# Six-rotor drone for schools and survey crews

**Who needs it**
Flying schools and small survey firms run ten to twenty drones each and mend them in their own workshop. They need a rugged hexacopter, supplied ready to fly, for training and for lifting a small camera.

**Targets**
- 5,000 a year.
- Size class 550 mm between opposite rotor axes.
- Fits a case of 650 x 570 x 310 mm inside, with propellers and battery off.
- At most 2.5 kg in the air with a 0.5 kg payload.
- 140 mm of clear height under the craft for the payload.
- 7.1 N of lift from each rotor, and 700 W in all at 11.1 V.
- 8 minutes' hover with the payload, leaving a fifth of the charge.
- Survives a landing at four times its loaded weight on one corner, and stands on a 20 degree slope.
- Flies in dry weather from grass and gravel.
- The pilot can tell nose from tail at a glance.

**Must fit what owners have**
- Three-cell packs, 5,000 mAh, 140 x 45 x 28 mm, with XT90 plugs.
- Payload clamps for two 8 mm round bars, 60 mm apart.
- Motors with the usual face: four M3 screws, one opposed pair 16 mm apart and the other 19 mm.
- Trackers and the like, held on top by 20 mm straps.

**Repairs**
- A broken arm, motor or propeller is changed with hand tools and no soldering.
- The battery is changed with the payload in place.

**Cost**
- Factory cost of 240 euros with one battery; a spare arm for under 4 euros.

**Maker**
A drone firm with its own assembly hall and electronics bench. Its suppliers cover sheet metal, castings, plastics, composites, rubber, foam, machining, circuit boards and catalogue parts.

**Design reasoning**

## What the craft has to lift and survive

I allow 1.75 kg for the craft and its battery. With the payload that is 2.25 kg, or 22.1 N. Six rotors at 7.1 N give 42.6 N, 1.9 times the weight.

Three cases set the structure:

- **Full lift:** 7.1 N upward at the end of every arm.
- **Hard landing:** 4 x 22.1 = 88 N on one corner of the gear.
- **Slope:** 20 degrees, in any direction.

## Laying out six rotors in 550 mm

Six axes on a 275 mm radius also stand 275 mm from their neighbours. I want at least 30 mm between discs.

| Choice | Taken | Set aside, and why |
|---|---|---|
| Arms | Rigid | Folding: the rigid frame measures 591 x 517 x 280 mm and fits the case, so six hinges and latches buy nothing |
| Arm build | One moulded truss | Composite tube: needs a root clamp and a motor mount as well, against a 4 euro spare |
| Propeller | 239 mm, 36 mm between discs | 254 mm leaves 21 mm. 203 mm needs about 700 x 239/203 = 820 W for the same lift |
| Landing | Skid gear under the body | Long feet at the arm tips: 88 N there is 12 times the lift and would break the arm |
| Battery | Under the lower plate | On top it would lie on the controllers' leads and raise the centre of gravity |
| Power wiring | Copper in the lower plate | A harness or separate board is one more piece; the plate already reaches every arm |

## Arms that are cheap to break

Each arm is held between two 1.6 mm plates, 37 mm apart, by four screws above and two below. Full lift puts 7.1 x 170/37 = 33 N into each plate, along its plane.

The arm is an open truss between two L-shaped rails 9 mm deep. Where the truss starts, the moment is 7.1 x 157 = 1,110 N mm. The rails alone have about 400 mm⁴ with their far edge 5.3 mm away, so they bear 15 MPa, where moist PA6-GF30 breaks at roughly 100. Notches and fatigue have yet to be worked out. At 88 N the same section would see about 185 MPa, which is why the arms don't take the landing.

At 30,000 arms a year, one tool serves all six. Four are white, and the two at the nose are red. A foot under each tip, reaching 55 mm below the arm's top face, lets the craft stand on the bench with gear and battery off.

## Rotors without gears

| Each rotor | Needs | Has |
|---|---|---|
| Torque | 0.10 N m | 0.105 steady, 0.15 peak |
| Speed | 7,800 rpm, about 10.2 V | 11.1 - 63 x 0.012 = 10.3 V |
| Axial load | 7.1 N | the lower 684 bearing, static rating about 220 N |
| Arm | 15 MPa | PA6-GF30, roughly 100 MPa when moist |

A 920 rpm/V outrunner drives this without a reducer, but 5% of torque and 1% of voltage to spare prove nothing yet. The ideal power for 7.1 N on a 239 mm disc is 57 W, and the shaft gives 82 W. That asks for an efficient blade, so lift has to be measured, and the winding or blade changed if it falls short.

The base is turned with both bearing seats in one chucking. A washer and circlip under the lower bearing carry the lift. A bowed washer above the upper one preloads the pair lightly. Magnets clear the stator by 0.48 mm. The motor is vented and has no seals, which dry weather allows.

Neighbouring rotors turn opposite ways. Propellers screw onto M6 studs, left-handed on clockwise rotors, so running tightens them and no tool is needed.

## Gear that takes a corner landing

The skids lie 272 mm apart. On a 20 degree slope a skid's end lands first, 122 mm outside the nearer leg frame:

- **Skid:** 88 x 122 = 10,700 N mm on an 8 x 6 mm tube of modulus 34 mm³ gives 312 MPa. Common 6060 aluminium tube would stay bent; pultruded glass fibre bears 600 MPa.
- **Leg frame:** the lever raises its share to 88 x 224/102 = 193 N. Bending is about 36 MPa in the shin, 100 mm above the floor.

Rubber grommets grip skids and rails. The rails are the same tube, 60 mm apart, to suit the owners' clamps. Foam cushions meet the ground.

The rails hang in lugs under the leg frames' beams, with their axes 151 mm above the floor. The pack slides 174 mm above it, so clamps may rise 174 - 155 = 19 mm above the bars. With the rails inside the beams, at 181 mm, a sound pack would clear a payload close under them by only 0.5 mm, a swollen one would not pass, and there would be 3.5 mm for clamps beside the pack. The lugs take 13 of the 17 mm that the beams have to spare over the clear height. The beams keep empty eyes at 181 mm, for a payload that needs 30 mm more height and may come off before the pack.

The pack slides in through a saddle in each leg frame, and two straps draw it up against a non-slip pad.

## Processes at 5,000 a year

| Pieces | Material | Process | What it asks of the shape |
|---|---|---|---|
| Arms, leg frames | PA6-GF30 | Injection moulded | Draft, thin ribs, slides for side openings |
| Propellers | PA6-GF30 | Injection moulded | 0.8 mm edges; the gate sits where the hub is drilled |
| Damper trays | ABS | Injection moulded | No undercuts; one shape used twice |
| Power and top plates | FR4 | Drilled and routed on a board line | Flat, rounded inside corners |
| Motor bases, bells, cap nuts | Aluminium 6061-T6 | Turned, then milled or tapped | Main diameters on one axis |
| Shafts | Stainless steel 420 | Turned, ground | Relief beside the thread |
| Flux rings | Mild steel S235 | Turned from tube | Plain bore |
| Controller boards | FR4 | Reflowed in panels | Parts on two faces |
| Heat spreaders | Aluminium 5052-H32 | Stamped | Rounded corners |
| Labels | PET | Die-cut | Flat |
| Cushions | Foam | Cut from tube | Plain sleeves |
| End caps | Rubber EPDM | Moulded | A bore that stretches off its core |

Bought: wound stators, magnets, bearings, flight controller, receiver, power module, cell monitor, battery, fuse, connectors, tubes, grommets, dampers, inserts, screws, washers, circlips, straps, ties, tapes, the battery pad, cable and the controllers' components.

## Getting 63 A to the arm ends

The pack plugs into a socket under the lower plate. Current passes a 100 A fuse and the plate's copper to a pair of pads at each arm. 16 AWG leads rise through the top plate's windows to a controller on each arm. Three phase leads run on to 3.5 mm bullets, so a motor unplugs. Two of the three are crossed on clockwise rotors. Signal leads share the windows. The flight controller sits on rubber dampers between the plates.

## Building and mending it

1. Build the motors and screw them to the arms.
2. Fit the electronics to the power plate, then the arms, then the gear.
3. Solder the controllers' supply leads and plug in their signal leads with the deck open.
4. Pass each controller up through its window as the top plate comes down.
5. Tape and tie the controllers, plug in the motors, spin on the propellers and strap in the battery.

To change an arm, untie and peel off its controller, unplug and unscrew the motor, and take out six screws. The arm then slides outward.

## Check against the brief

| Target | Verdict |
|---|---|
| 5,000 a year | The processes suit it; cycle times and assembly hours have to be worked out |
| 550 mm class | Met: 2 x 275 = 550 mm |
| Case 650 x 570 x 310 mm | Met: 591 x 517 x 280 mm |
| 2.5 kg with 0.5 kg payload | Met on estimate: 2.25 kg; to be weighed |
| 140 mm clear height | 144 mm under the rails' lugs as drawn; the cushions' sag under load has to be measured and stay below 4 mm |
| 7.1 N per rotor | To be tested |
| 700 W at 11.1 V | 6 x 10.5 A x 11.1 V = 699 W, or 701 W with flight controller and receiver: just over, so the rotors must draw less; to be tested with the lift |
| 8 minutes' hover | To be tested; 63 x (22.1/42.6)^1.5 = 23.5 A, so 4 Ah lasts 10 minutes |
| Corner landing | To be tested; shin and skid are worked, grommets and inserts aren't |
| 20 degree slope | Met: 29 degrees even with the centre of gravity at arm height |
| Dry weather, grass and gravel | To be tested: grit can enter the vented motors |
| Nose visible | Met: two red arms |
| Packs, motor face, 20 mm straps | Met in size: saddle 46 mm wide, holes 16 and 19 mm apart, slots at least 23.5 mm long. Pack leads must reach 145 mm; owners have to confirm theirs |
| Payload clamps | Met in bar size and spacing, with 19 mm free above the bars |
| Arm, motor, propeller without soldering | Met: only screws, ties, tape, bullets and studs hold them |
| Battery change with payload on | Met where clamps and payload rise less than 19 mm above the bars, also for a pack swollen to 31 mm thick; the height of the owners' clamps is still to be asked |
| Cost | Neither the 240 euros nor the 4 euro arm is costed yet, and both must be before release; moulded arms, bought tube and the plate that doubles as wiring serve it |

The supply also has to be tested before release. Six motors at peak draw 90 A, which an 80 A fuse would bear only briefly, and if the fuse opens in flight, all six rotors stop and the craft falls. That is why the fuse is rated 100 A. The plate's copper and the battery's plug and socket, which are rated 90 A, have to be tested with it. The copper's width and thickness aren't in the model yet and must be worked out first.

Trade-offs, the first still open:

- Full lift has 0.1 V to spare, so a pack below about 11.0 V won't give it.
- Changing a controller needs a soldering iron and the top plate off. Changing a leg frame also needs the top plate off, because it covers half of the gear's screws.
- One lower screw on each of the four front and rear arms has its axis only 1.2 mm clear of a leg frame's face. With the gear on, it needs a short bent key.

design.py (build123d, millimetres) builds the pieces and their assembly, and ends with product, the parts list, where each made piece names the folder of its shop programs. Its other words: bodies: what moves as one, the first standing still; joins: how the copies of a body hold; joints: a tree, each at 0 in the pose drawn; cables: drawn only; order: each copy with the way it comes from, and how far; show: about six seconds of the product at work; carries: the load of its use; yearly: how many are made in a year; spec: the ratings, loads, sizes and flows of such a product; drives: what moves each axis; tools: tool points with their payload; balances: it walks, flies, swims or balances; tolerances: datums, sizes and fits that matter, by piece. Part 1 of 2:

FILE: design.py
"""F550 hexacopter: six truss arms between two plates, six direct-drive rotors, tall skid gear."""

import math
from functools import cache

from build123d import *


# ---------------------------------------------------------------- frame
ARMS = 6
SECTOR = 360 / ARMS
ROTOR_R = 275
PLATE_T = 1.6
DECK_GAP = 37                       # between the two plates
GEAR_H = 208                        # floor to the power plate's underside
DECK_Z = GEAR_H + PLATE_T
ARM_Z = DECK_Z + DECK_GAP           # top face of the arms
BLADE_ANGLES = (92, 153, 37, 111, 159, 39)

# Arm: x is the radius from the frame's centre, z = 0 its top face
TAB_X, TAB_HALF, TAB_T, TAB_CORNER = 80, 13, 6, 6
FLARE_X = (97, 99)
WAIST_X, WAIST_HALF, SIDE_R = 170, 12, 740
PAD_R, PAD_T = 20.5, 4.5
BEAM_H, TRUSS_H, POCKET_H = 9, 7.5, 6
RAMP_X = (252, 261)
LEG_X, LEG_LEAN, LEG_SWEEP = (101, 110), 1.5, 19
ARM_DRAFT, POCKET_DRAFT = 2, 1
WINDOW_X, WINDOW_HALF, ARCH_TOP = (88.5, 106.5), 6.2, 15
ROOT_POCKET, ROOT_POCKET_TOP, LEG_CORE_DEPTH = ((110.5, 116), 10), 2.5, 17      # coring of the root
TAB_POCKET_AT, TAB_POCKET = (96.5, 9.8), (11, 2.8, 4)           # coring under the top plate
STOP_X, STOP_W, STOP_H = 112.4, 2.6, 0.8
TRUSS_X, FIRST_NODE, NODE_PITCH, NODES = 118, 118.5, 29.5, 5
RIB_T, NODE_HALF, RAIL_T, FLANGE_W, LEDGE = 2.2, 2, 2.3, 5, 0.4
NECK_POCKET_H, NECK_FLOOR, NECK_RECESS_X = 3.5, 2, 251          # the neck is recessed from above and from below
FAN_APEX, FAN_R, FAN_HALF_ANGLE, FAN_DEPTH = 6, 18.6, 42, 2.5
PAD_BORE, MOTOR_SCREW_CLEAR = 9, 3.4
MOTOR_HOLES = ((9.5, 45), (8, 135), (9.5, 225), (8, 315))       # radius, angle: the 16 x 19 mm M3 face of 22-size outrunners
TOP_HOLES = ((85.5, 8), (85.5, -8), (106, 11.5), (106, -11.5))
LEG_HOLES = ((105, 10), (105, -10))
INSERT_HOLE, INSERT_L, TIP_ROOM, FRAME_SCREW_CLEAR = 3.5, 5, 2.7, 2.9
FOOT_H, FOOT_T, FOOT_DRAFT = 55, 7, 0.6
FOOT = ((256, -4), (262, -FOOT_H), (280, -FOOT_H), (293, -4))
FOOT_WINDOWS = (((261.5, -PAD_T), (263.5, -25.5), (284, -20), (288, -PAD_T)), ((264, -29.5), (267, -50), (275.5, -50), (280, -26.5)))
FOOT_DIMPLE, FOOT_DIMPLE_D = (283, -27), 2

# Plates: one lobe's end and its heel, where the side meets the hollow
LOBE_X, LOBE_CORNER, HOLLOW_FILLET = 112, 1.5, 22
TOP_LOBE = dict(half=14.5, heel=19, hollow=76)
POWER_LOBE = dict(half=15, heel=18.5, hollow=78)
TOP_PLATE_TURN = SECTOR
TOP_WINDOW = ((62.5, 26), (46.7, 11.5))                         # radius and half length of the long and the short side
STRAP_SLOTS, STRAP_SLOT_W = ((16.7, 34.7, 23.5), (20.2, 19.2, 25)), 7
LOBE_HOLE_X, LOBE_HOLE_D = 97, (4.5, 8.5, 8.5)
GEAR_X, GEAR_HOLES, SPARE_HOLES, OVAL = 51, (29, 42), (17, 42), (4.6, 3.2)
ESC_PAD_X, ESC_PAD_PITCH, ESC_PAD = 77, 11, (6.5, 5.5)
ESC_PAD_SHIFT = (5.5, 0, 0, -5.5, 0, 0)                         # the side lobes' pads lie toward the tail

# ---------------------------------------------------------------- motor, z = 0 on the arm's pad
MOTOR_D, MOTOR_H = 28, 24
BASE_T, BASE_CHAMFER = 3.5, 1
BASE_VENTS, BASE_VENT_R, BASE_VENT_D, NOTCH_R, NOTCH_W = (-90, 0, 90), 9.5, 6, 10, 7
BEARING_BORE, BEARING_D, BEARING_W = 4, 9, 4                    # 684ZZ
TUBE_D, TUBE_H, TUBE_BORE, TUBE_SHOULDER = 10.96, 17.5, 7.5, 12.2
STATOR_D, STATOR_BORE, STATOR_Z, STATOR_H, TEETH = 22, 11, 5.3, 12, 12
YOKE_R, TOOTH_W, SHOE_T, SLOT_GAP, COIL_W, COIL_END = 6.8, 1.6, 0.8, 1.4, 3.4, 1.3
RING_BORE, RING_Z, RING_H = 26, 4, 14.8
MAGNETS, MAGNET_T, MAGNET_H, MAGNET_ARC = 14, 1.5, 12, 20
COMB_H, POCKET_ARC = 1, MAGNET_ARC + 0.3        # the bell's teeth between the magnets, and the pockets that they leave
BELL_Z = RING_Z + RING_H
BELL_RIM, BELL_TOP_D = 1.2, 15
SPIGOT_H, SPIGOT_BORE, ROOF_Z, BELL_BORE = 1.8, 23.4, 19.8, 6.5
VENTS, VENT_R, SPOKE_W, VENT_CORNER = 6, (7.7, 11.5), 2.4, 1.3
PRESS, BOND_GAP, LEAD_IN = 0.03, 0.04, 0.3                      # bell on shaft, flux ring on bell, and their chamfers
BEARING_SEAT, SEAT_BAND = BEARING_D - 0.01, (-0.006, 0.003)     # 9 N6
JOURNAL_PLAY = 0.01                 # the inner rings slide on the shaft under the spring washer
JOURNAL_D, SHAFT_END, SHOULDER_D, COLLAR_D, COLLAR_T = BEARING_BORE - JOURNAL_PLAY, -2.5, 5.4, 7.8, 1.2
SPRING_T, SPRING_FREE, SPRING_GAP = 0.1, 0.75, 0.4      # bowed washer of 9 N/mm: 3 N on the bearings, 1 to 4.5 N over the stack's tolerance
SHOULDER_Z = TUBE_H + SPRING_GAP
STUD_D, STUD_PITCH, STUD_TOP, RELIEF_D, RELIEF_L = 6, 1, 33, 4.6, 2     # M6
STUD_LEAD, SEAT_SHORT = 0.7, 0.2    # the bell's seat stops short, so that the hub bears on the bell
WASHER_D, WASHER_T = 5.6, 0.5
CLIP_GROOVE, CLIP_D, CLIP_T, CLIP_PLAY = 3.2, 7, 0.6, 0.05                  # DIN 6799
CLIP_Z = -WASHER_T - CLIP_T         # the groove's flank that carries the thrust
M3_WASHER_T = 0.5                   # under the motor screws it keeps their tips 1 mm off the winding
LEAD_EXIT_R, LEAD_Z = 24, 1.9

# Propeller 9.4 x 4.3 inch, z = 0 on the bell
PROP_R, TIP_R = 119.5, 8
HUB_D, HUB_FOOT_D, HUB_TOP_D, HUB_H, HUB_BAND = 15.5, 14.6, 13.4, 11, (2.6, 5.4)
BLADE_Z, EDGE_T = 4, 0.8            # edges as thick as the mould fills
BLADE = (  # radius, trailing edge, leading edge, angle, thickness, camber
    (5, -5, 5, 3, 4.4, 0), (10, -7.5, 7, 11, 4, 0.2), (16, -12.5, 9.2, 18, 3.3, 0.6), (22, -17, 10.8, 21, 2.9, 1),
    (29, -18.6, 11.6, 21, 2.7, 1.2), (38, -17.6, 11.4, 20, 2.5, 1.3), (50, -15.6, 10.6, 18, 2.3, 1.2), (65, -13.2, 9.5, 15, 2, 1),
    (83, -10.2, 8.1, 12, 1.7, 0.8), (101, -7.3, 6.7, 10, 1.5, 0.6), (120, -4.3, 5.2, 8, 1.3, 0.4))
CAP_D, CAP_RIM, DOME_H = 12, 0.5, {"right": 4.5, "left": 2.6}
NUT_D, NUT_Z, NUT_THREAD_Z, NUT_DRILL_Z, HUB_BORE = 9, 2, 10.5, 12, 6.2
HUB_FLOOR = NUT_Z - 0.2             # under the nut

# ---------------------------------------------------------------- speed controller, origin on the board's underside
ESC_X, TAPE_T = 143, 1
BOARD_L, BOARD_W, BOARD_T, BOARD_CORNER = 36, 24, 1.6, 1
UNDER_BOARD = 2.6                   # room for the logic parts
SLEEVE_T, SLEEVE_X, SLEEVE_NOSE, SLEEVE_CORNER = 0.4, (-30, 16, 24), (21, 4.6), 1.2
SLEEVE_GRIP = 0.3                   # it shrinks onto the board's edges
ESC_Z = TAPE_T + SLEEVE_T + UNDER_BOARD
PHASE_PITCH, PHASE_PAD_X, SUPPLY_PAD, SIGNAL_PAD = 7.6, 14.6, (-15.4, 8.8), (-16, 4.6)
FET, HIGH_FET_X, LOW_FET_X = (6, 5, 1), -6.5, 5                 # PowerPAK SO-8
GAP_PAD_T, SPREADER, SPREADER_X = 1, (22, 21.6, 1.9), -0.8
SLEEVE_TOP = BOARD_T + FET[2] + GAP_PAD_T + SPREADER[2]
CAPACITOR_D, CAPACITOR_L, CAPACITOR_PITCH, CAPACITOR_Y = 8, 11.5, 3.5, -1.2
LABEL, LABEL_X, SHEET_CORNER = (33, 21.5, 0.25), -5, 1.5
ESC_TAPE, ESC_TAPE_X = (34, 24), 138.6                          # across both rails of the arm
TIE_W, TIE_T, TIE_HEAD, TIE_GRIP = 2.5, 1, (4.4, 4.4, 3.2), 0.08
ESC_TIE_X, ESC_TIE_NECK = (119.8, 157.5), 2.9                   # at both ends of the label, and down through the truss
BULLET_X, BULLET_Y, BULLET_D, BULLET_L, BULLET_PIN = 210, (-8.8, -2.9, 8.8), 5.2, 17, 3.5
BULLET_Z = TIE_T + BULLET_D / 2
BULLET_TIE_X, BULLET_TIE_NECK = FIRST_NODE + 3.5 * NODE_PITCH, 2.4

# ---------------------------------------------------------------- landing gear
TUBE_OD, TUBE_WALL, TUBE_L = 8, 1, 345
RAIL_Y, RAIL_Z, HIGH_RAIL_Z, SKID_Y = 30, 151, 181, 136         # the rails lie below the battery's path; the high eyes suit taller payloads
RAIL_LUG = (14, 22, 6)              # under the leg frame's beam, and up into it
CUSHION_D, CUSHION_CORE_D, CUSHION_L, CUSHION_X = 20, 17, 40, 113
RING_L, RING_PITCH = 11, 13.3
END_CAP_BORE, BUSH_BORE, CUSHION_BORE, RING_BORE_D = TUBE_OD - 0.6, TUBE_OD - 0.6, TUBE_OD - 0.1, CUSHION_CORE_D - 0.1       # as made, before they stretch
SKID_Z = CUSHION_D / 2
END_CAP_D, END_CAP_L, END_CAP_END = 10.4, 17, 2
LEG_W, LEG_WALL, LEG_WEB, LEG_DRAFT, SKID_EYE_D = 12, 2.2, 2.2, 1, 14
LEG_OUTER = ((50, GEAR_H + 1), (110, 118), (SKID_Y + 5, SKID_Z))    # head
LEG_INNER = ((64, 157), (102, 112), (SKID_Y - 4, SKID_Z))
LEG_RIBS, LEG_RIB_T = (40, 72, 104, 134, 158), 1.8
LEG_FILLET, SHIN_FILLET, SHIN_Z = LEG_WALL / 2, 0.7, LEG_RIBS[2]    # inside the pockets; those of the shin are only 2 wide
SADDLE_W, SADDLE_Z, SADDLE_CORNER = 46, 174, 2      # the battery slides through it and under the arms' screws, also when it has swollen
BUSH_SEAT, BUSH_D, BUSH_LIP, BUSH_LEAD = 10.5, 13, 1, 0.8       # in the eyes for skids and rails
M3_INSERT_HOLE, M3_INSERT_L, M3_INSERT_DEPTH, M3_BOSS = 4, 6, 7.5, 8

# ---------------------------------------------------------------- avionics and supply
BATTERY, GRIP_PAD = (140, 45, 28), (110, 40, 1.5)               # with its straps it ends above the undersides of rails in the high eyes, where a payload would lie
BATTERY_Z = GEAR_H - GRIP_PAD[2]
STRAP_X, STRAP_W, STRAP_T, BATTERY_SLOT = 18, 20, 1.2, (22, 3)
TRAY, TRAY_T, TRAY_DISH, TRAY_RISE = (84, 52), 1.5, (56, 36), 2
POST_AT, POST_D, POST_H, POST_PILOT, POST_CLEAR = (30.5, 29), 5.5, 4.5, 1.8, 2.4      # for 2.2 mm tapping screws
FENCE_L, FENCE_T, FENCE_PLAY = 12, 1.2, 0.1
DAMPER_AT, DAMPER_NECK, DAMPER_GAP, DAMPER_D = (35, 19), 6, 7, 10
TRAY_Z = DECK_Z + POST_H
CRADLE_Z = TRAY_Z + 2 * TRAY_T + DAMPER_GAP
PILOT, PILOT_Z, PILOT_TAPE = (70, 45, 14), CRADLE_Z + TRAY_RISE + TAPE_T, (52, 32)
PLUG, PLUG_IN, PLUG_PITCH, PLUG_Z = (7.8, 14, 2.6), 6, 9, PILOT_Z + 5       # three pins at 2.54 mm
USB, USB_X = (8.4, 2.6), 9          # USB-C set-up port, facing the opening at the tail
RECEIVER, RECEIVER_AT = (34, 17, 8), (-25, 42)
MODULE, MODULE_AT, MODULE_PAD = (24, 20, 8), (16, 43.5), (-3, 2.5)      # pads: their x, and half their pitch
SOCKET_AT = (19, 66)                # XT90PW-M under the plate's rear edge: between its two tails
XT90, XT90_KEY, XT90_WALL, XT90_PITCH = (20.8, 10.8), 3, 1, 10.9
XT90_BACK, XT90_MOUTH, XT90_DEPTH, XT90_PIN, XT90_TAIL, XT90_HOLE = 2.5, 24.6, 10.5, 4.5, 3.6, 3.8
XT90_TAB, XT90_TAB_AT, XT90_TAB_SLOT = (0.5, 0.9), (9.45, 9.4), (1.4, 0.6)
XT90_GRIP, XT90_CONTACT, XT90_CUP, XT90_SHEATH = 10.5, 6.4, 5, 9        # the pack's half
CONTACT_GRIP = 0.04
FUSE, FUSE_AT, FUSE_LAND = (12.5, 10, 6.8), (7, 63.5), (4.4, 10.6)      # on the plate, beside the socket's plus tail
MONITOR, MONITOR_AT, BALANCE_PLUG = (40, 25, 11), (-4, -45), (8, 10.2, 4)      # JST XH, four pins
HEAVY_WIRE, WIRE, MOTOR_WIRE, SIGNAL_WIRE = 5.5, 3, 1.8, 1.1   # 10, 16, 20 and 26 AWG

ON_FLOOR = (Align.CENTER, Align.CENTER, Align.MIN)
HANGING = (Align.CENTER, Align.CENTER, Align.MAX)


def polar(radius, angle):
    return radius * math.cos(math.radians(angle)), radius * math.sin(math.radians(angle))


def turned(point, angle):
    x, y = polar(1, angle)
    return point[0] * x - point[1] * y, point[0] * y + point[1] * x


def four(x, y):
    return [(x, y), (-x, y), (-x, -y), (x, -y)]


def rounded(corners, radii):
    """A polygon with a radius for all corners, or one for each."""
    radii = radii if isinstance(radii, (list, tuple)) else [radii] * len(corners)
    with BuildSketch(mode=Mode.PRIVATE) as sketch:
        with BuildLine():
            Polyline(*corners, close=True)
        make_face()
        for corner, radius in zip(corners, radii):
            if radius:
                fillet(sketch.vertices().sort_by_distance((*corner, 0))[0], radius)
    face = sketch.face()
    return face if face.normal_at().Z > 0 else -face


def revolved(profile):
    """A turned body about z from its (radius, height) corners."""
    with BuildPart(mode=Mode.PRIVATE) as part:
        with BuildSketch(Plane.XZ):
            add(rounded(profile, 0))
        revolve(axis=Axis.Z)
    return part.part


def inset(face, amount):
    """The outline of a flat face of lines and arcs, moved inward."""
    edges = face.outer_wire().order_edges()
    ring = [edge @ t for edge in edges for t in (0, 0.5)]
    hand = math.copysign(1, sum(a.cross(b).Z for a, b in zip(ring, ring[1:] + ring[:1])))
    inward = lambda edge, t: Vector(0, 0, hand).cross(edge % t)
    corners = []
    for before, edge in zip([edges[-1], *edges], edges):
        a, b = inward(before, 1), inward(edge, 0)
        corners.append(edge @ 0 + (a + b) * (amount / (1 + a.dot(b))))
    return Wire([Edge.make_line(p, q) if edge.geom_type == GeomType.LINE else Edge.make_three_point_arc(p, edge @ 0.5 + inward(edge, 0.5) * amount, q)
                 for edge, p, q in zip(edges, corners, corners[1:] + corners[:1])])


def sink(faces, z, depth, draft=0):
    """Drafted prisms that go down from height z and narrow on the way."""
    return [Solid.make_loft([Pos(0, 0, z) * inset(face, 0), Pos(0, 0, z - depth) * inset(face, abs(depth) * math.tan(math.radians(draft)))], ruled=True) for face in faces]


def make_sleeve_of(outer, bore, length):
    with BuildPart() as part:
        with BuildSketch():
            Circle(outer / 2)
            Circle(bore / 2, mode=Mode.SUBTRACT)
        extrude(amount=length)
    return part.part


def make_slab(length, width, height, corner):
    with BuildPart() as part:
        with BuildSketch():
            RectangleRounded(length, width, corner)
        extrude(amount=height)
    return part.part


# ================================================================ arm
def half_width(x):
    return WAIST_HALF + SIDE_R - math.sqrt(SIDE_R**2 - (x - WAIST_X) ** 2)


def arm_plan():
    with BuildSketch(mode=Mode.PRIVATE) as plan:
        with BuildLine():
            root, neck = FLARE_X[1], ROTOR_R - 5
            for side in (1, -1):
                Polyline((TAB_X, side * TAB_HALF), (FLARE_X[0], side * TAB_HALF), (root, side * half_width(root)))
                ThreePointArc(*[(x, side * half_width(x)) for x in (root, WAIST_X, neck)])
            Line((TAB_X, TAB_HALF), (TAB_X, -TAB_HALF))
            Line((neck, half_width(neck)), (neck, -half_width(neck)))
        make_face()
        with Locations((ROTOR_R, 0)):
            Circle(PAD_R)
        fillet(plan.vertices().group_by(Axis.X)[0], TAB_CORNER)
    return plan.face()


def truss_cells(rail, rib):
    """The openings on both sides of the spine: a triangle at each crossing of the diagonals, and a trapezoid between two crossings."""
    cells, spine, slant = [], rib / 2, rib / 2 * math.sqrt(2)

    def out(x0, way, most):
        y = spine
        for _ in range(4):
            y = min(half_width(x0 + way * y) - rail, most)
        return x0 + way * y, y

    for k in range(NODES):
        node = FIRST_NODE + k * NODE_PITCH
        left, right = node - NODE_HALF + slant, node + NODE_HALF - slant
        back = [(left - spine, spine), out(left, -1, PAD_R)] if k else [(TRUSS_X + spine - RIB_T / 2, spine), (TRUSS_X + spine - RIB_T / 2, half_width(TRUSS_X) - rail)]
        cells.append(rounded([back[0], (right + spine, spine), out(right, 1, PAD_R), back[1]], [0.8, 0.8, 0.9, 0.9]))
        if k < NODES - 1:
            left, right = node + NODE_HALF + slant, node + NODE_PITCH - NODE_HALF - slant
            most = (right - left) / 2 - 1
            cells.append(rounded([(left + spine, spine), (right - spine, spine), out(right, -1, most), out(left, 1, most)], [0.9, 0.9, 1.5, 1.5]))
    return cells + [cell.mirror(Plane.XZ) for cell in cells]


def pad_fan():
    reach = polar(2 * FAN_R, FAN_HALF_ANGLE)
    with BuildSketch(mode=Mode.PRIVATE) as fan:
        add(rounded([(FAN_APEX, 0), (FAN_APEX + reach[0], -reach[1]), (FAN_APEX + reach[0], reach[1])], [2, 0, 0]))
        Circle(FAN_R, mode=Mode.INTERSECT)
        fillet([v for v in fan.vertices() if abs(v.Y) > FAN_APEX], 3.5)
    return fan.face()


def neck_pocket():
    """The blind pocket between the last diagonal and the pad."""
    start = FIRST_NODE + (NODES - 1) * NODE_PITCH + NODE_HALF + RIB_T / 2 * math.sqrt(2)
    edge = half_width(RAMP_X[0]) - RAIL_T
    with BuildSketch(mode=Mode.PRIVATE) as pocket:
        add(rounded([(start + RIB_T / 2, RIB_T / 2), (ROTOR_R, RIB_T / 2), (ROTOR_R, edge + 2), (start + edge, edge)], 0))
        with Locations((ROTOR_R, 0)):
            Circle(PAD_R + 0.3, mode=Mode.SUBTRACT)
        fillet(pocket.vertices(), 0.9)
    return pocket.face()


def neck_recess():
    """The triangle between the last two diagonals, on the underside."""
    apex = FIRST_NODE + (NODES - 1) * NODE_PITCH + NODE_HALF + (RIB_T / 2 + LEDGE) * math.sqrt(2)
    half = NECK_RECESS_X - apex
    return rounded([(apex, 0), (NECK_RECESS_X, -half), (NECK_RECESS_X, half)], 0.8)


@cache
def arm_body():
    """The arm's outside with all that opens downward."""
    with BuildPart(mode=Mode.PRIVATE) as arm:
        add(sink([arm_plan()], 0, DECK_GAP + 1, ARM_DRAFT))
        with BuildSketch(Plane.XZ):
            end = ROTOR_R + PAD_R + 1
            add(rounded([(TAB_X - 1, 1), (TAB_X - 1, -TAB_T), (LEG_X[0] - LEG_LEAN, -TAB_T), (LEG_X[0], -DECK_GAP), (LEG_X[1], -DECK_GAP),
                         (LEG_X[1] + LEG_LEAN, -BEAM_H), (RAMP_X[0], -BEAM_H), (RAMP_X[1], -PAD_T), (end, -PAD_T), (end, 1)], [0, 0, 2, 0, 0, LEG_SWEEP, 0, 0, 0, 0]))
        extrude(amount=PAD_R + 1, both=True, mode=Mode.INTERSECT)

        # rounded lower edges of the two rails
        rails = [e for e in arm.edges() if e.center().Z < -BEAM_H + 0.1 and LEG_X[1] < e.center().X < RAMP_X[0] - 1 and abs(e.center().Y) > WAIST_HALF - 1]
        fillet(rails, 1.5)

        # arch between the root legs, and the window above it
        with BuildSketch(Plane.YZ.offset(FLARE_X[0] + 0.3)):
            add(rounded([(-WINDOW_HALF - 0.8, -DECK_GAP - 1), (WINDOW_HALF + 0.8, -DECK_GAP - 1), (WINDOW_HALF + 0.4, -ARCH_TOP), (-WINDOW_HALF - 0.4, -ARCH_TOP)], [0, 0, 6, 6]))
        extrude(amount=LEG_SWEEP + 10, mode=Mode.SUBTRACT)
        with BuildSketch(Plane.XY.offset(1)):
            with Locations((sum(WINDOW_X) / 2, 0)):
                RectangleRounded(WINDOW_X[1] - WINDOW_X[0], 2 * WINDOW_HALF, 2)
        extrude(amount=-DECK_GAP, taper=-0.6, mode=Mode.SUBTRACT)

        # the truss lies recessed between the rails
        with BuildSketch(Plane.XY.offset(-TRUSS_H)):
            with BuildLine():
                ends = (LEG_X[1] + 3, RAMP_X[0] - 0.5)
                for side in (1, -1):
                    ThreePointArc(*[(x, side * (half_width(x) - FLANGE_W + LEDGE)) for x in (ends[0], WAIST_X, ends[1])])
                for x in ends:
                    Line((x, half_width(x) - FLANGE_W + LEDGE), (x, FLANGE_W - LEDGE - half_width(x)))
            make_face()
        extrude(amount=LEG_SWEEP, dir=(0, 0, -1), taper=-POCKET_DRAFT, mode=Mode.SUBTRACT)
        add(sink([neck_recess()], -BEAM_H, NECK_POCKET_H + NECK_FLOOR - BEAM_H, POCKET_DRAFT), mode=Mode.SUBTRACT)

        with BuildSketch(mode=Mode.PRIVATE) as pocket:
            with Locations((sum(ROOT_POCKET[0]) / 2, 0)):
                RectangleRounded(ROOT_POCKET[0][1] - ROOT_POCKET[0][0], 2 * ROOT_POCKET[1], 1.5)
        add(sink(pocket.faces(), -DECK_GAP, ROOT_POCKET_TOP - DECK_GAP, POCKET_DRAFT / 2), mode=Mode.SUBTRACT)

        # tip foot
        with BuildPart() as foot:
            with BuildSketch(Plane.XZ):
                add(rounded(FOOT, [0, 5, 5, 0]))
            extrude(amount=FOOT_T, both=True)
            with BuildSketch(Plane.YZ):
                tip = FOOT_T / 2 - FOOT_H * math.tan(math.radians(FOOT_DRAFT))
                Polygon((-FOOT_T / 2, 0), (-tip, -FOOT_H - 1), (tip, -FOOT_H - 1), (FOOT_T / 2, 0), align=None)
            extrude(amount=ROTOR_R + PAD_R, mode=Mode.INTERSECT)

        with Locations(*[(x, y, -DECK_GAP) for x, y in LEG_HOLES]):
            Cylinder(INSERT_HOLE / 2, INSERT_L, align=ON_FLOOR, mode=Mode.SUBTRACT)
            Cone(TIP_ROOM / 2 + 0.2, TIP_ROOM / 2, LEG_CORE_DEPTH, align=ON_FLOOR, mode=Mode.SUBTRACT)
    return arm.part


@cache
def arm_openings():
    """All that opens upward: truss, pad and insert holes."""
    fans = [Pos(ROTOR_R, 0) * Rot(0, 0, angle) * pad_fan() for angle in (0, 180, 90, 270)]
    tab_pocket = Pos(*TAB_POCKET_AT) * rounded(four(TAB_POCKET[0] / 2, TAB_POCKET[1] / 2), 1)
    with BuildPart(mode=Mode.PRIVATE) as cores:
        add(sink(truss_cells(RAIL_T, RIB_T), 0, POCKET_H, POCKET_DRAFT))
        add(sink(truss_cells(FLANGE_W, RIB_T + 2 * LEDGE), -POCKET_H, TRUSS_H - POCKET_H))
        add(sink([neck_pocket(), neck_pocket().mirror(Plane.XZ)], 0, NECK_POCKET_H, POCKET_DRAFT))
        add(sink([tab_pocket, tab_pocket.mirror(Plane.XZ)], 0, TAB_POCKET[2], POCKET_DRAFT))
        add(sink(fans[:2], 0, FAN_DEPTH, POCKET_DRAFT))
        add(sink(fans[2:], 0, PAD_T, POCKET_DRAFT))
        with Locations((ROTOR_R, 0)):
            Cone(PAD_BORE / 2 - 0.1, PAD_BORE / 2, PAD_T, align=HANGING)
            with Locations(*[polar(*hole) for hole in MOTOR_HOLES]):
                Cylinder(MOTOR_SCREW_CLEAR / 2, PAD_T, align=HANGING)
        with Locations(*TOP_HOLES):
            Cylinder(INSERT_HOLE / 2, INSERT_L, align=HANGING)
        for holes, depth in ((TOP_HOLES[:2], TAB_T), (TOP_HOLES[2:], LEG_CORE_DEPTH)):
            with Locations(*holes):
                Cone(TIP_ROOM / 2, TIP_ROOM / 2 + 0.2, depth, align=HANGING)
    return cores.part


def foot_cores(reach=FOOT_T):
    """The foot's two windows and its dimple, drawn out sideways."""
    with BuildPart(mode=Mode.PRIVATE) as cores:
        for window, radii in zip(FOOT_WINDOWS, ([0, 1.5, 2, 0], [1.5, 2, 2, 2])):
            with BuildSketch(Plane.XZ):
                add(rounded(window, radii))
            extrude(amount=reach, both=True, taper=-POCKET_DRAFT)
        Box(2 * (ROTOR_R + PAD_R), 4 * reach, 2 * PAD_T, mode=Mode.SUBTRACT)
        for side in (1, -1):
            with BuildSketch(Plane.XZ.offset(side * FOOT_T / 4)):
                with Locations(FOOT_DIMPLE):
                    Circle(FOOT_DIMPLE_D / 2)
            extrude(amount=side * (reach - FOOT_T / 4))
    return cores.part


@cache
def make_arm():
    with BuildPart() as arm:
        add(arm_body())
        add(foot_cores(), mode=Mode.SUBTRACT)
        add(arm_openings(), mode=Mode.SUBTRACT)
        with Locations((STOP_X + STOP_W / 2, 0)):       # stop for the top plate's lobe
            Box(STOP_W, 2 * TAB_HALF, STOP_H, align=ON_FLOOR)
    return arm.part


# ================================================================ plates
def plate_outline(half, heel, hollow):
    heel_x = (hollow - heel * math.sin(math.radians(SECTOR / 2))) / math.cos(math.radians(SECTOR / 2))
    lobe = [(heel_x, -heel), (LOBE_X, -half), (LOBE_X, half), (heel_x, heel)]
    return rounded([turned(p, k * SECTOR) for k in range(ARMS) for p in lobe], [HOLLOW_FILLET, LOBE_CORNER, LOBE_CORNER, HOLLOW_FILLET] * ARMS)


def round_frame(holes):
    return [turned(hole, k * SECTOR) for k in range(ARMS) for hole in holes]


def gear_holes():
    """The power plate's sixteen oval holes (x, y, angle): eight for the gear, and eight spare ones at nose and tail."""
    return [(x, y, 90) for at in GEAR_HOLES for x, y in four(GEAR_X, at)] + [(x, y, 0) for at in SPARE_HOLES for x, y in four(at, GEAR_X)]


def socket_tails():
    return [(SOCKET_AT[0], SOCKET_AT[1] + side * XT90_PITCH / 2) for side in (1, -1)]


def socket_tabs():
    return [(SOCKET_AT[0] - XT90_TAB_AT[1], SOCKET_AT[1] + side * XT90_TAB_AT[0]) for side in (1, -1)]


def esc_pad(k, pole):
    """Where arm k's supply lead is soldered, in the arm's own axes; pole 1 is plus."""
    return ESC_PAD_X, ESC_PAD_SHIFT[k] - pole * ESC_PAD_PITCH / 2


def make_top_plate():
    (far, long), (near, short) = TOP_WINDOW
    with BuildPart() as plate:
        with BuildSketch():
            add(plate_outline(**TOP_LOBE))
            with PolarLocations(0, ARMS, start_angle=SECTOR / 2):
                add(rounded([(far, -long), (far, long), (near, short), (near, -short)], [2.8, 2.8, 12, 12]), mode=Mode.SUBTRACT)
            for x, y, length in STRAP_SLOTS:
                with Locations(*four(x, y)):
                    RectangleRounded(length, STRAP_SLOT_W, 1.5, mode=Mode.SUBTRACT)
            for k in range(ARMS):
                with Locations(polar(LOBE_HOLE_X, k * SECTOR)):
                    Circle(LOBE_HOLE_D[k % 3] / 2, mode=Mode.SUBTRACT)
        extrude(amount=PLATE_T)
        with Locations(*round_frame(TOP_HOLES)):
            Hole(FRAME_SCREW_CLEAR / 2)
    return plate.part


def make_power_plate():
    with BuildPart() as plate:
        with BuildSketch():
            add(plate_outline(**POWER_LOBE))
            for x, y, angle in gear_holes():
                with Locations((x, y)):
                    SlotOverall(*OVAL, rotation=angle, mode=Mode.SUBTRACT)
            with Locations(*four(STRAP_X, (BATTERY[1] + STRAP_T) / 2)):     # for the battery's straps
                RectangleRounded(*BATTERY_SLOT, 1, mode=Mode.SUBTRACT)
            with Locations(*socket_tabs()):
                SlotOverall(*XT90_TAB_SLOT, mode=Mode.SUBTRACT)
        extrude(amount=PLATE_T)
        for places, diameter in ((round_frame(LEG_HOLES), FRAME_SCREW_CLEAR), (four(*POST_AT), POST_CLEAR), (socket_tails(), XT90_HOLE)):
            with Locations(*places):
                Hole(diameter / 2)
    return plate.part


# ================================================================ motor
def make_motor_base():
    r, seat, lead = MOTOR_D / 2, BEARING_SEAT / 2, LEAD_IN
    with BuildPart() as base:
        add(revolved([(seat + lead, 0), (r - BASE_CHAMFER, 0), (r, BASE_CHAMFER), (r, BASE_T), (TUBE_SHOULDER / 2, BASE_T), (TUBE_SHOULDER / 2, STATOR_Z), (TUBE_D / 2, STATOR_Z),
                      (TUBE_D / 2, TUBE_H - lead), (TUBE_D / 2 - lead, TUBE_H), (seat + lead, TUBE_H), (seat, TUBE_H - lead), (seat, TUBE_H - BEARING_W),
                      (TUBE_BORE / 2, TUBE_H - BEARING_W), (TUBE_BORE / 2, BEARING_W), (seat, BEARING_W), (seat, lead)]))
        with BuildSketch():
            with Locations(*[polar(BASE_VENT_R, angle) for angle in BASE_VENTS]):
                Circle(BASE_VENT_D / 2)
            SlotCenterPoint((-r, 0), (-NOTCH_R, 0), NOTCH_W)     # way out for the leads
            with Locations(*[polar(*hole) for hole in MOTOR_HOLES]):
                Circle(3 / 2)
        extrude(amount=BASE_T, mode=Mode.SUBTRACT)
    return base.part


def make_stator_core():
    with BuildPart() as core:
        with BuildSketch(Plane.XY.offset(STATOR_Z)):
            Circle(STATOR_D / 2)
            Circle(STATOR_D / 2 - SHOE_T, mode=Mode.SUBTRACT)
            with PolarLocations(STATOR_D / 2, TEETH, start_angle=180 / TEETH):
                Rectangle(4 * SHOE_T, SLOT_GAP, mode=Mode.SUBTRACT)
            with PolarLocations(0, TEETH):
                Rectangle(STATOR_D / 2 - SHOE_T / 2, TOOTH_W, align=(Align.MIN, Align.CENTER))
            Circle(YOKE_R)
            Circle(STATOR_BORE / 2, mode=Mode.SUBTRACT)
        extrude(amount=STATOR_H)
    return core.part


def make_winding():
    with BuildPart(mode=Mode.PRIVATE) as coil:
        with BuildSketch(Plane.YZ.offset(YOKE_R + 0.1)):
            with Locations((0, STATOR_Z + STATOR_H / 2)):
                RectangleRounded(COIL_W, STATOR_H + 2 * COIL_END, 1.2)
                Rectangle(TOOTH_W, STATOR_H, mode=Mode.SUBTRACT)
        extrude(amount=STATOR_D / 2 - SHOE_T - YOKE_R - 0.3)
    with BuildPart() as winding:
        with BuildSketch(Plane.XY.offset(STATOR_Z - 1)):        # the links from coil to coil
            Circle(YOKE_R + 0.6)
            Circle(YOKE_R - 0.4, mode=Mode.SUBTRACT)
        extrude(amount=0.8)
        with PolarLocations(0, TEETH):
            add(coil.part)
    return winding.part


def make_lead_sleeve():
    with BuildPart() as sleeve:
        with BuildSketch(Plane.YZ.offset(-LEAD_EXIT_R)):
            with Locations((0, LEAD_Z)):
                SlotOverall(NOTCH_W - 0.4, MOTOR_WIRE + 0.8)
        extrude(amount=LEAD_EXIT_R - NOTCH_R + 1)
        with Locations((-NOTCH_R + 1, 0, LEAD_Z)):
            Box(2, 3, STATOR_Z - COIL_END - LEAD_Z, align=ON_FLOOR)
    return sleeve.part


def make_flux_ring():
    r, bore, lead = MOTOR_D / 2, RING_BORE / 2, LEAD_IN
    with BuildPart() as ring:
        add(revolved([(bore, 0), (r, 0), (r, RING_H), (bore + lead, RING_H), (bore, RING_H - lead)]))
    return ring.part


def make_magnet():
    with BuildPart() as magnet:
        with BuildSketch(Plane.XZ):
            with Locations((RING_BORE / 2 - 0.02, 0)):
                Rectangle(MAGNET_T, MAGNET_H, align=(Align.MAX, Align.MIN))
        revolve(axis=Axis.Z, revolution_arc=MAGNET_ARC)
    return magnet.part


def bell_vent():
    """The window between two spokes, about +x."""
    half = 180 / VENTS
    apex, reach = SPOKE_W / 2 / math.sin(math.radians(half)), polar(MOTOR_D, half)
    with BuildSketch(mode=Mode.PRIVATE) as vent:
        Circle(VENT_R[1])
        Circle(VENT_R[0], mode=Mode.SUBTRACT)
        add(rounded([(apex, 0), (apex + reach[0], -reach[1]), (apex + reach[0], reach[1])], 0), mode=Mode.INTERSECT)
        fillet(vent.vertices(), VENT_CORNER)
    return vent.face()


def make_bell():
    r, spigot, room, bore, lead, foot = MOTOR_D / 2, (RING_BORE - BOND_GAP) / 2, SPIGOT_BORE / 2, BELL_BORE / 2, LEAD_IN, BELL_Z - SPIGOT_H - COMB_H
    with BuildPart() as bell:
        add(revolved([(room, foot), (spigot - lead, foot), (spigot, foot + lead), (spigot, BELL_Z), (r, BELL_Z), (r, BELL_Z + BELL_RIM), (BELL_TOP_D / 2, MOTOR_H),
                      (bore, MOTOR_H), (bore, ROOF_Z + lead), (bore + lead, ROOF_Z), (room - 1, ROOF_Z), (room, ROOF_Z - 1)]))
        with BuildSketch():
            with PolarLocations(0, VENTS):
                add(bell_vent())
        extrude(amount=MOTOR_H, mode=Mode.SUBTRACT)
        with BuildSketch(Plane.XY.offset(foot)):        # a pocket for each magnet's end
            with PolarLocations(0, MAGNETS):
                add(rounded([polar(radius, side * POCKET_ARC / 2) for radius, side in ((room - 1, -1), (r, -1), (r, 1), (room - 1, 1))], 0))
        extrude(amount=COMB_H, mode=Mode.SUBTRACT)
    return bell.part


def make_shaft():
    """Both hands have one shape; only the stud's thread differs."""
    j, seat, stud, groove, lead = JOURNAL_D / 2, (BELL_BORE + PRESS) / 2, STUD_D / 2, CLIP_GROOVE / 2, LEAD_IN
    flank, neck = CLIP_Z + CLIP_T + CLIP_PLAY, MOTOR_H - SEAT_SHORT
    with BuildPart() as shaft:
        add(revolved([(0, SHAFT_END), (j - lead, SHAFT_END), (j, SHAFT_END + lead), (j, CLIP_Z), (groove, CLIP_Z), (groove, flank), (j, flank), (j, SHOULDER_Z),
                      (SHOULDER_D / 2, SHOULDER_Z), (SHOULDER_D / 2, ROOF_Z - COLLAR_T), (COLLAR_D / 2, ROOF_Z - COLLAR_T), (COLLAR_D / 2, ROOF_Z), (seat, ROOF_Z),
                      (seat, neck - lead), (seat - lead, neck), (RELIEF_D / 2, neck), (RELIEF_D / 2, neck + RELIEF_L), (stud, neck + RELIEF_L),
                      (stud, STUD_TOP - STUD_LEAD), (stud - STUD_LEAD, STUD_TOP), (0, STUD_TOP)]))
    return shaft.part


def make_spring_washer():
    """Bowed, at its free height: it lifts the shaft until the circlip bears."""
    half, rise = WASHER_D / 2, SPRING_FREE - SPRING_T
    radius = (half**2 + rise**2) / (2 * rise)
    with BuildPart() as washer:
        add(make_sleeve_of(WASHER_D, BEARING_BORE + 0.1, SPRING_FREE + 1))
        with BuildSketch(Plane.XZ):
            with Locations((0, rise - radius)):
                Circle(radius + SPRING_T)
                Circle(radius, mode=Mode.SUBTRACT)
        extrude(amount=WASHER_D, both=True, mode=Mode.INTERSECT)
    return washer.part


def make_clip():
    with BuildPart() as clip:
        with BuildSketch():
            Circle(CLIP_D / 2)
            Circle(CLIP_GROOVE / 2, mode=Mode.SUBTRACT)
            Polygon((0, -1.35), (1, -1.35), (CLIP_D / 2, -1.6), (CLIP_D / 2, 1.6), (1, 1.35), (0, 1.35), align=None, mode=Mode.SUBTRACT)
        extrude(amount=CLIP_T)
    return clip.part


# ================================================================ propeller
def blade_poles(station, side):
    """Control points of a blade section's upper (1), middle (0) or lower (-1) line, from the trailing to the leading edge."""
    radius, trail, lead, angle, thick, camber = station
    belly = (thick - EDGE_T) * side / 2
    rises = (0, camber + belly, 1.6 * (camber + belly), 0)
    chord = [trail + (lead - trail) * k / 3 for k in range(4)]
    return [Vector(radius, y, BLADE_Z + y * math.tan(math.radians(angle)) + rise + side * EDGE_T / 2) for y, rise in zip(chord, rises)]


@cache
def propeller_moulding():
    """The anticlockwise propeller as it leaves the mould, with the hub's floor still closed."""
    with BuildPart(mode=Mode.PRIVATE) as blade:
        sections = []
        for station in BLADE:
            upper, lower = blade_poles(station, 1), blade_poles(station, -1)
            sections.append(Face(Wire([Edge.make_bezier(*upper), Edge.make_line(upper[3], lower[3]), Edge.make_bezier(*lower[::-1]), Edge.make_line(lower[0], upper[0])])))
        loft(sections)
        with BuildSketch():     # rounded tip
            with Locations((PROP_R, 0)):
                Rectangle(1.5 * TIP_R, 4 * TIP_R)
            with Locations((PROP_R - TIP_R, 0.5)):
                Circle(TIP_R, mode=Mode.SUBTRACT)
        extrude(amount=HUB_H, mode=Mode.SUBTRACT)
    with BuildPart(mode=Mode.PRIVATE) as propeller:
        add(revolved([(0, 0), (HUB_FOOT_D / 2, 0), (HUB_D / 2, HUB_BAND[0]), (HUB_D / 2, HUB_BAND[1]), (HUB_TOP_D / 2, HUB_H), (0, HUB_H)]), rotation=(0, 0, 90))
        with PolarLocations(0, 2):
            add(blade.part)
        add(nut_seat(), mode=Mode.SUBTRACT)
    return propeller.part


def nut_seat():
    """The drafted seat that the nut's knurl bites into."""
    seat = NUT_D / 2
    return revolved([(0, HUB_FLOOR), (seat - 0.05, HUB_FLOOR), (seat + 0.03, HUB_H - LEAD_IN), (seat + LEAD_IN, HUB_H), (0, HUB_H)])


def make_propeller_ccw():
    with BuildPart() as propeller:
        add(propeller_moulding())
        Hole(HUB_BORE / 2)      # clearance for the stud; drilling it takes the gate away
    return propeller.part


def make_propeller_cw():
    with BuildPart() as propeller:
        add(make_propeller_ccw())
        mirror(about=Plane.XZ, mode=Mode.REPLACE)
    return propeller.part


def dome(hand):
    """Radius of the cap's dome, and the height of its top."""
    rise = DOME_H[hand] - CAP_RIM
    return ((CAP_D / 2) ** 2 + rise**2) / (2 * rise), HUB_H + DOME_H[hand]


def make_cap_nut(hand):
    radius, top = dome(hand)
    core, lead = (STUD_D - STUD_PITCH) / 2, 0.4
    with BuildPart() as nut:
        with BuildSketch(Plane.XZ):
            with BuildLine():
                Polyline((0, top), (0, NUT_DRILL_Z), (core, NUT_DRILL_Z), (core, NUT_THREAD_Z), (STUD_D / 2, NUT_THREAD_Z), (STUD_D / 2, NUT_Z), (NUT_D / 2 - lead, NUT_Z),
                         (NUT_D / 2, NUT_Z + lead), (NUT_D / 2, HUB_H), (CAP_D / 2, HUB_H), (CAP_D / 2, HUB_H + CAP_RIM))
                RadiusArc((CAP_D / 2, HUB_H + CAP_RIM), (0, top), -radius)
            make_face()
        revolve(axis=Axis.Z)
    return nut.part


# ================================================================ speed controller
def make_esc_board():
    return make_slab(BOARD_L, BOARD_W, BOARD_T, BOARD_CORNER)


def make_heat_spreader():
    return make_slab(*SPREADER, SHEET_CORNER)


def make_gap_pad():
    return make_slab(SPREADER[0] - 1, SPREADER[1], GAP_PAD_T, SHEET_CORNER)


def make_label():
    return make_slab(*LABEL, SHEET_CORNER)


def make_mosfet():
    with BuildPart() as fet:
        Box(*FET, align=ON_FLOOR)
    return fet.part


def make_capacitor():
    """It lies along -x from the board's end, its leads flat on their pads."""
    lead = 0.5
    with BuildPart() as capacitor:
        with BuildSketch(Plane.YZ.offset(-0.6)):
            with Locations((0, (SLEEVE_TOP - UNDER_BOARD) / 2 - BOARD_T)):      # in the sleeve's middle
                Circle(CAPACITOR_D / 2)
        extrude(amount=-CAPACITOR_L)
        fillet(capacitor.edges().filter_by(GeomType.CIRCLE), 0.5)
        with Locations(*[(1.2, side * CAPACITOR_PITCH / 2) for side in (1, -1)]):
            Box(4, lead, lead, align=ON_FLOOR)
    return capacitor.part


def make_esc_sleeve():
    """Shrink sleeve as shrunk: it grips the board's edges and the heat spreader, and closes in round the phase leads."""
    full = (BOARD_W - SLEEVE_GRIP, SLEEVE_TOP + UNDER_BOARD, (SLEEVE_TOP - UNDER_BOARD) / 2)
    shoulder = (BOARD_W - SLEEVE_GRIP, WIRE + BOARD_T + 2.6, (WIRE + BOARD_T) / 2 - 0.4)
    rows = ((SLEEVE_X[0], full), (SLEEVE_X[1], full), (BOARD_L / 2 + 0.5, shoulder), (SLEEVE_X[2], (*SLEEVE_NOSE, BOARD_T + WIRE / 2 - 0.3)))
    with BuildPart() as sleeve:
        for wall, mode in ((SLEEVE_T, Mode.ADD), (0, Mode.SUBTRACT)):
            for x, (width, height, middle) in rows:
                with BuildSketch(Plane.YZ.offset(x)):
                    with Locations((0, middle)):
                        RectangleRounded(width + 2 * wall, height + 2 * wall, SLEEVE_CORNER + wall)
            loft(ruled=True, mode=mode)
    return sleeve.part


def make_bullet_socket():
    """3.5 mm socket in its shrink sleeve, mouth toward +z."""
    r = BULLET_D / 2
    with BuildPart() as socket:
        add(revolved([(0, 0), (WIRE / 2 + 0.4, 0), (WIRE / 2 + 0.4, 4), (r, 6), (r, BULLET_L), (BULLET_PIN / 2, BULLET_L), (BULLET_PIN / 2, BULLET_L - 8), (0, BULLET_L - 8)]))
    return socket.part


def make_bullet_plug():
    """3.5 mm plug with its sleeved solder cup on z = 0."""
    with BuildPart() as plug:
        add(revolved([(0, -7.5), (BULLET_PIN / 2 - 0.5, -7.5), (BULLET_PIN / 2, -7), (BULLET_PIN / 2, 0), (BULLET_D / 2 - 0.2, 0), (BULLET_D / 2 - 0.2, 3), (MOTOR_WIRE / 2 + 0.4, 4.5), (0, 4.5)]))
    return plug.part


def make_cable_tie(width, height, corner, neck, head):
    """Round a bundle that lies on the arm, then down through the truss and round its spine. head: 1 on top, -1 under the arm."""
    width, height = width - TIE_GRIP, height - TIE_GRIP
    with BuildSketch(mode=Mode.PRIVATE) as bundle:
        with Locations((0, TIE_T + height / 2)):
            RectangleRounded(width, height, corner - TIE_GRIP)
        add(rounded([(-neck, -TRUSS_H), (neck, -TRUSS_H), (neck, TIE_T), (-neck, TIE_T)], [1, 1, 0, 0]))
    with BuildPart() as tie:
        with BuildSketch(Plane.YZ):
            add(offset(bundle.sketch, TIE_T, mode=Mode.PRIVATE))
            add(bundle.sketch, mode=Mode.SUBTRACT)
        extrude(amount=TIE_W / 2, both=True)
        with Locations((0, 0, (TIE_T + height if head > 0 else -TRUSS_H) + head * TIE_T / 2)):
            Box(*TIE_HEAD, align=ON_FLOOR if head > 0 else HANGING)
    return tie.part


def make_controller_tie():
    return make_cable_tie(BOARD_W - SLEEVE_GRIP + 2 * SLEEVE_T, SLEEVE_TOP + UNDER_BOARD + 2 * SLEEVE_T, SLEEVE_CORNER + SLEEVE_T, ESC_TIE_NECK, -1)


def make_bullet_tie():
    return make_cable_tie(BULLET_Y[2] - BULLET_Y[0] + BULLET_D, BULLET_D, BULLET_D / 2, BULLET_TIE_NECK, 1)


# ================================================================ landing gear
def leg_outline(eyes=True):
    """The arch with the battery's saddle: x across the craft, y up from the floor. It rises a little past the seat, which is cut flat."""
    with BuildSketch(mode=Mode.PRIVATE) as outline:
        with BuildLine():
            for side in (1, -1):
                outer, inner = ([(side * x, y) for x, y in line] for line in (LEG_OUTER, LEG_INNER))
                ThreePointArc(*outer)
                ThreePointArc(*inner)
                Line(outer[2], inner[2])
            (head, top), (crotch, under) = LEG_OUTER[0], LEG_INNER[0]
            wall = SADDLE_W / 2
            Polyline((head, top), (wall, top), (wall, SADDLE_Z), (-wall, SADDLE_Z), (-wall, top), (-head, top))
            Line((crotch, under), (-crotch, under))
        make_face()
        fillet([v for v in outline.vertices() if abs(v.Y - under) < 0.1], 20)
        fillet([v for v in outline.vertices() if abs(v.Y - SADDLE_Z) < 0.1], SADDLE_CORNER)
        if eyes:
            with Locations((SKID_Y, SKID_Z), (-SKID_Y, SKID_Z)):
                Circle(SKID_EYE_D / 2)
            with Locations(*[(side * RAIL_Y, RAIL_Z - RAIL_LUG[0] / 2) for side in (1, -1)]):
                RectangleRounded(*RAIL_LUG, align=(Align.CENTER, Align.MIN))
            fillet([v for v in outline.vertices() if abs(v.Y - under) < 0.1 and abs(v.X) < SADDLE_W], 2)
    return outline.face()


def leg_pocket(outline):
    """The room between walls, ribs and web, rounded in its corners and along its floor."""
    radius = LEG_FILLET if outline.center().Y > SHIN_Z else SHIN_FILLET
    with BuildPart(mode=Mode.PRIVATE) as pocket:
        with BuildSketch(Plane.XY.offset(LEG_W / 2)) as mouth:
            add(outline)
            fillet(mouth.vertices(), radius + 0.2)
        extrude(amount=(LEG_WEB - LEG_W) / 2, taper=LEG_DRAFT)
        fillet(pocket.faces().sort_by(Axis.Z)[0].edges(), radius)
    return pocket.part

@cache
def leg_half():
    """One side of the leg frame's parting plane, without the insert holes."""
    eyes = [(side * x, y) for x, y in ((SKID_Y, SKID_Z), (RAIL_Y, HIGH_RAIL_Z), (RAIL_Y, RAIL_Z)) for side in (1, -1)]
    with BuildSketch(mode=Mode.PRIVATE) as pockets:
        add(Face(inset(leg_outline(eyes=False), LEG_WALL)))
        with Locations((0, GEAR_H), (0, SKID_Z)):
            Rectangle(4 * SKID_Y, 2 * LEG_WALL, mode=Mode.SUBTRACT)
        with Locations(*eyes):
            Circle(SKID_EYE_D / 2 + 1, mode=Mode.SUBTRACT)
        with Locations(*[(0, y) for y in LEG_RIBS]):
            Rectangle(4 * SKID_Y, LEG_RIB_T, mode=Mode.SUBTRACT)
        with Locations(*[(side * x, GEAR_H) for x in GEAR_HOLES for side in (1, -1)]):
            Rectangle(M3_BOSS, 2 * (M3_INSERT_DEPTH + 1.5), mode=Mode.SUBTRACT)
        with Locations(*[(x, HIGH_RAIL_Z) for x in (-RAIL_Y, 0, RAIL_Y)]):
            Rectangle(LEG_RIB_T, HIGH_RAIL_Z - LEG_RIBS[-1], align=(Align.CENTER, Align.MAX), mode=Mode.SUBTRACT)
    with BuildPart(mode=Mode.PRIVATE) as half:
        add(sink([leg_outline()], 0, -LEG_W / 2, LEG_DRAFT))
        with Locations((0, GEAR_H, 0)):
            Box(4 * SKID_Y, 10, 2 * LEG_W, align=(Align.CENTER, Align.MIN, Align.CENTER), mode=Mode.SUBTRACT)
        add([leg_pocket(outline) for outline in pockets.faces()], mode=Mode.SUBTRACT)
        with Locations(*eyes):
            Cone(BUSH_SEAT / 2, BUSH_SEAT / 2 + 0.06, LEG_W / 2, align=ON_FLOOR, mode=Mode.SUBTRACT)
    return half.part


def make_leg_frame():
    with BuildPart() as leg:
        add(leg_half())
        mirror(about=Plane.XY)
        with BuildSketch(Plane.XZ.offset(-GEAR_H)):
            with Locations(*[(side * x, 0) for x in GEAR_HOLES for side in (1, -1)]):
                Circle(M3_INSERT_HOLE / 2)
        extrude(amount=M3_INSERT_DEPTH, mode=Mode.SUBTRACT)
    return leg.part


def make_grommet():
    half, bore = LEG_W / 2, BUSH_BORE / 2
    side = [(BUSH_SEAT / 2, half), (BUSH_D / 2, half), ((BUSH_D - BUSH_LIP) / 2, half + BUSH_LIP), (bore + BUSH_LEAD, half + BUSH_LIP), (bore, half)]
    with BuildPart() as grommet:
        add(revolved([(r, -z) for r, z in side[::-1]] + side))
    return grommet.part


def make_tube():
    return make_sleeve_of(TUBE_OD, TUBE_OD - 2 * TUBE_WALL, TUBE_L)


def make_cushion_core():
    return make_sleeve_of(CUSHION_CORE_D, CUSHION_BORE, CUSHION_L)


def make_cushion_ring():
    return make_sleeve_of(CUSHION_D, RING_BORE_D, RING_L)


def make_end_cap():
    """The tube's end lies on z = 0."""
    mouth, bore = END_CAP_END - END_CAP_L, END_CAP_BORE / 2
    with BuildPart() as cap:
        with BuildSketch(Plane.XZ):
            add(rounded([(0, 0), (bore, 0), (bore, mouth + 0.8), (bore + 0.6, mouth), (END_CAP_D / 2, mouth), (END_CAP_D / 2, END_CAP_END), (0, END_CAP_END)], [0, 0, 0, 0, 0, 3, 0]))
        revolve(axis=Axis.Z)
    return cap.part


# ================================================================ avionics and supply
def make_tray():
    """Used twice, back to back. Below, its posts are screwed to the power plate; above, the dish carries the flight controller between the fins and fences."""
    end, flank = PILOT[0] / 2 + FENCE_PLAY, PILOT[1] / 2 + FENCE_PLAY
    with BuildPart() as tray:
        with BuildSketch():
            RectangleRounded(*TRAY, 7)
            with Locations((0, TRAY[1] / 2 + 48), (0, -TRAY[1] / 2 - 48)):
                Circle(52, mode=Mode.SUBTRACT)
            with Locations((TRAY[0] / 2 + 9, 0), (-TRAY[0] / 2 - 9, 0)):
                Circle(13, mode=Mode.SUBTRACT)
            with Locations(*four(POST_AT[0], POST_AT[1] - POST_D / 2)):
                SlotCenterToCenter(POST_D, POST_D + 1, rotation=90)
            with Locations(*four(*DAMPER_AT)):
                Circle(DAMPER_NECK / 2, mode=Mode.SUBTRACT)
        extrude(amount=TRAY_T)
        for inset, z, mode in ((0, 0, Mode.ADD), (TRAY_T, TRAY_T, Mode.SUBTRACT)):
            with BuildSketch(Plane.XY.offset(z)):
                RectangleRounded(TRAY_DISH[0] - 2 * inset, TRAY_DISH[1] - 2 * inset, 5 - inset)
            extrude(amount=-TRAY_RISE, taper=5, mode=mode)
        with BuildSketch():
            with Locations(*four(POST_AT[0], (flank + POST_AT[1]) / 2)):
                Rectangle(FENCE_T, POST_AT[1] - flank)
            with GridLocations(2 * end + FENCE_T, 0, 2, 1):
                Rectangle(FENCE_T, FENCE_L)
        extrude(amount=-POST_H, taper=POCKET_DRAFT)
        with Locations(*four(*POST_AT)):
            Cone(POST_D / 2 - 0.1, POST_D / 2, POST_H, align=HANGING)
        with Locations(*[(x, y, -POST_H) for x, y in four(*POST_AT)]):
            Cylinder(POST_PILOT / 2, POST_H + TRAY_T, align=ON_FLOOR, mode=Mode.SUBTRACT)
    return tray.part


def make_damper():
    neck, half, ball = DAMPER_NECK / 2, DAMPER_GAP / 2, DAMPER_D / 2
    side = [(ball, 1.2), (neck + 1, half), (neck, half), (neck, half + TRAY_T), (neck + 1, half + TRAY_T), (neck + 0.3, half + TRAY_T + 1.5), (1.5, half + TRAY_T + 1.5)]
    with BuildPart() as damper:
        add(revolved([(r, -z) for r, z in side[::-1]] + side))
    return damper.part


def plug_places():
    """x of each rotor's output along the flight controller's front."""
    return [slot * PLUG_PITCH for slot in (2.5, 1.5, 0.5, -0.5, -2.5, -1.5)]


def make_flight_controller():
    with BuildPart() as case:
        add(make_slab(*PILOT, 4))
        chamfer(case.edges().group_by(Axis.Z)[-1], 1.2)
        sockets = [(x, -PILOT[1] / 2) for x in plug_places()] + [(x, PILOT[1] / 2) for x in (-2.5 * PLUG_PITCH, 2.5 * PLUG_PITCH)]
        with Locations(*[(x, y, PLUG_Z - PILOT_Z) for x, y in sockets]):
            Box(PLUG[0], 2 * PLUG_IN, PLUG[2] - CONTACT_GRIP, mode=Mode.SUBTRACT)
        with BuildSketch(Plane.XZ.offset(-PILOT[1] / 2)):
            with Locations((USB_X, PLUG_Z - PILOT_Z)):
                SlotOverall(*USB)
        extrude(amount=PLUG_IN, mode=Mode.SUBTRACT)
    return case.part


def make_servo_plug():
    """Its pins' end lies on y = 0."""
    with BuildPart() as plug:
        Box(*PLUG, align=(Align.CENTER, Align.MAX, Align.CENTER))
        chamfer(plug.edges().filter_by(Axis.Y).group_by(Axis.Z)[-1], 0.6)      # key
    return plug.part


def xt90_section(shrink=0):
    """Keyed by two cut corners on the minus side."""
    w, h, key = XT90[0] / 2 - shrink, XT90[1] / 2 - shrink, XT90_KEY - shrink / 2
    return rounded([(w, -h), (w, h), (key - w, h), (-w, h - key), (-w, key - h), (key - w, -h)], 0)


def make_xt90_pin():
    """It lies along z in the socket, and its tail goes along y through the plate."""
    with BuildPart() as pin:
        with Locations((0, 0, -XT90_TAIL / 2 - 0.2)):
            Cylinder(XT90_PIN / 2, XT90_MOUTH, align=ON_FLOOR)
        chamfer(pin.edges().sort_by(Axis.Z)[-1], 0.6)
        with BuildSketch(Plane.ZX):
            Circle(XT90_TAIL / 2)
        extrude(amount=XT90[1] / 2 + PLATE_T + 1)
    return pin.part


def make_xt90_tab():
    with BuildPart() as tab:
        Box(XT90_TAB[0], PLATE_T + 1, XT90_TAB[1], align=(Align.CENTER, Align.MIN, Align.CENTER))
    return tab.part


def make_xt90_socket():
    """The craft's half, for a board: a keyed shroud moulded round its pins, its mouth toward +z."""
    with BuildPart() as socket:
        extrude(Pos(0, 0, -XT90_BACK) * xt90_section(), amount=XT90_BACK + XT90_MOUTH)
        extrude(Pos(0, 0, XT90_MOUTH) * xt90_section(XT90_WALL), amount=-XT90_DEPTH, mode=Mode.SUBTRACT)
        with GridLocations(XT90_PITCH, 0, 2, 1):
            add(make_xt90_pin(), mode=Mode.SUBTRACT)
    return socket.part


def make_xt90_plug():
    """The pack's half: its nose goes into the shroud, and its face lies on z = 0."""
    with BuildPart() as plug:
        extrude(xt90_section(), amount=XT90_GRIP)
        extrude(xt90_section(XT90_WALL), amount=-XT90_DEPTH)
        with GridLocations(XT90_PITCH, 0, 2, 1):
            Hole(XT90_CONTACT / 2)
    return plug.part


def make_xt90_contact():
    r, bore, mouth, cup = XT90_CONTACT / 2, (XT90_PIN - CONTACT_GRIP) / 2, 1.5 - XT90_DEPTH, XT90_GRIP + XT90_CUP
    with BuildPart() as contact:
        add(revolved([(0, 0), (bore, 0), (bore, mouth), (r, mouth), (r, cup), (0, cup)]))
    return contact.part


def make_xt90_sheath():
    """The plug's rear cover: a chamber for each solder cup, which closes round its lead."""
    with BuildPart() as sheath:
        extrude(xt90_section(), amount=XT90_SHEATH)
        with GridLocations(XT90_PITCH, 0, 2, 1):
            Cylinder(XT90_CONTACT / 2, XT90_CUP, align=ON_FLOOR, mode=Mode.SUBTRACT)
            Hole(HEAVY_WIRE / 2 + 0.05)
    return sheath.part
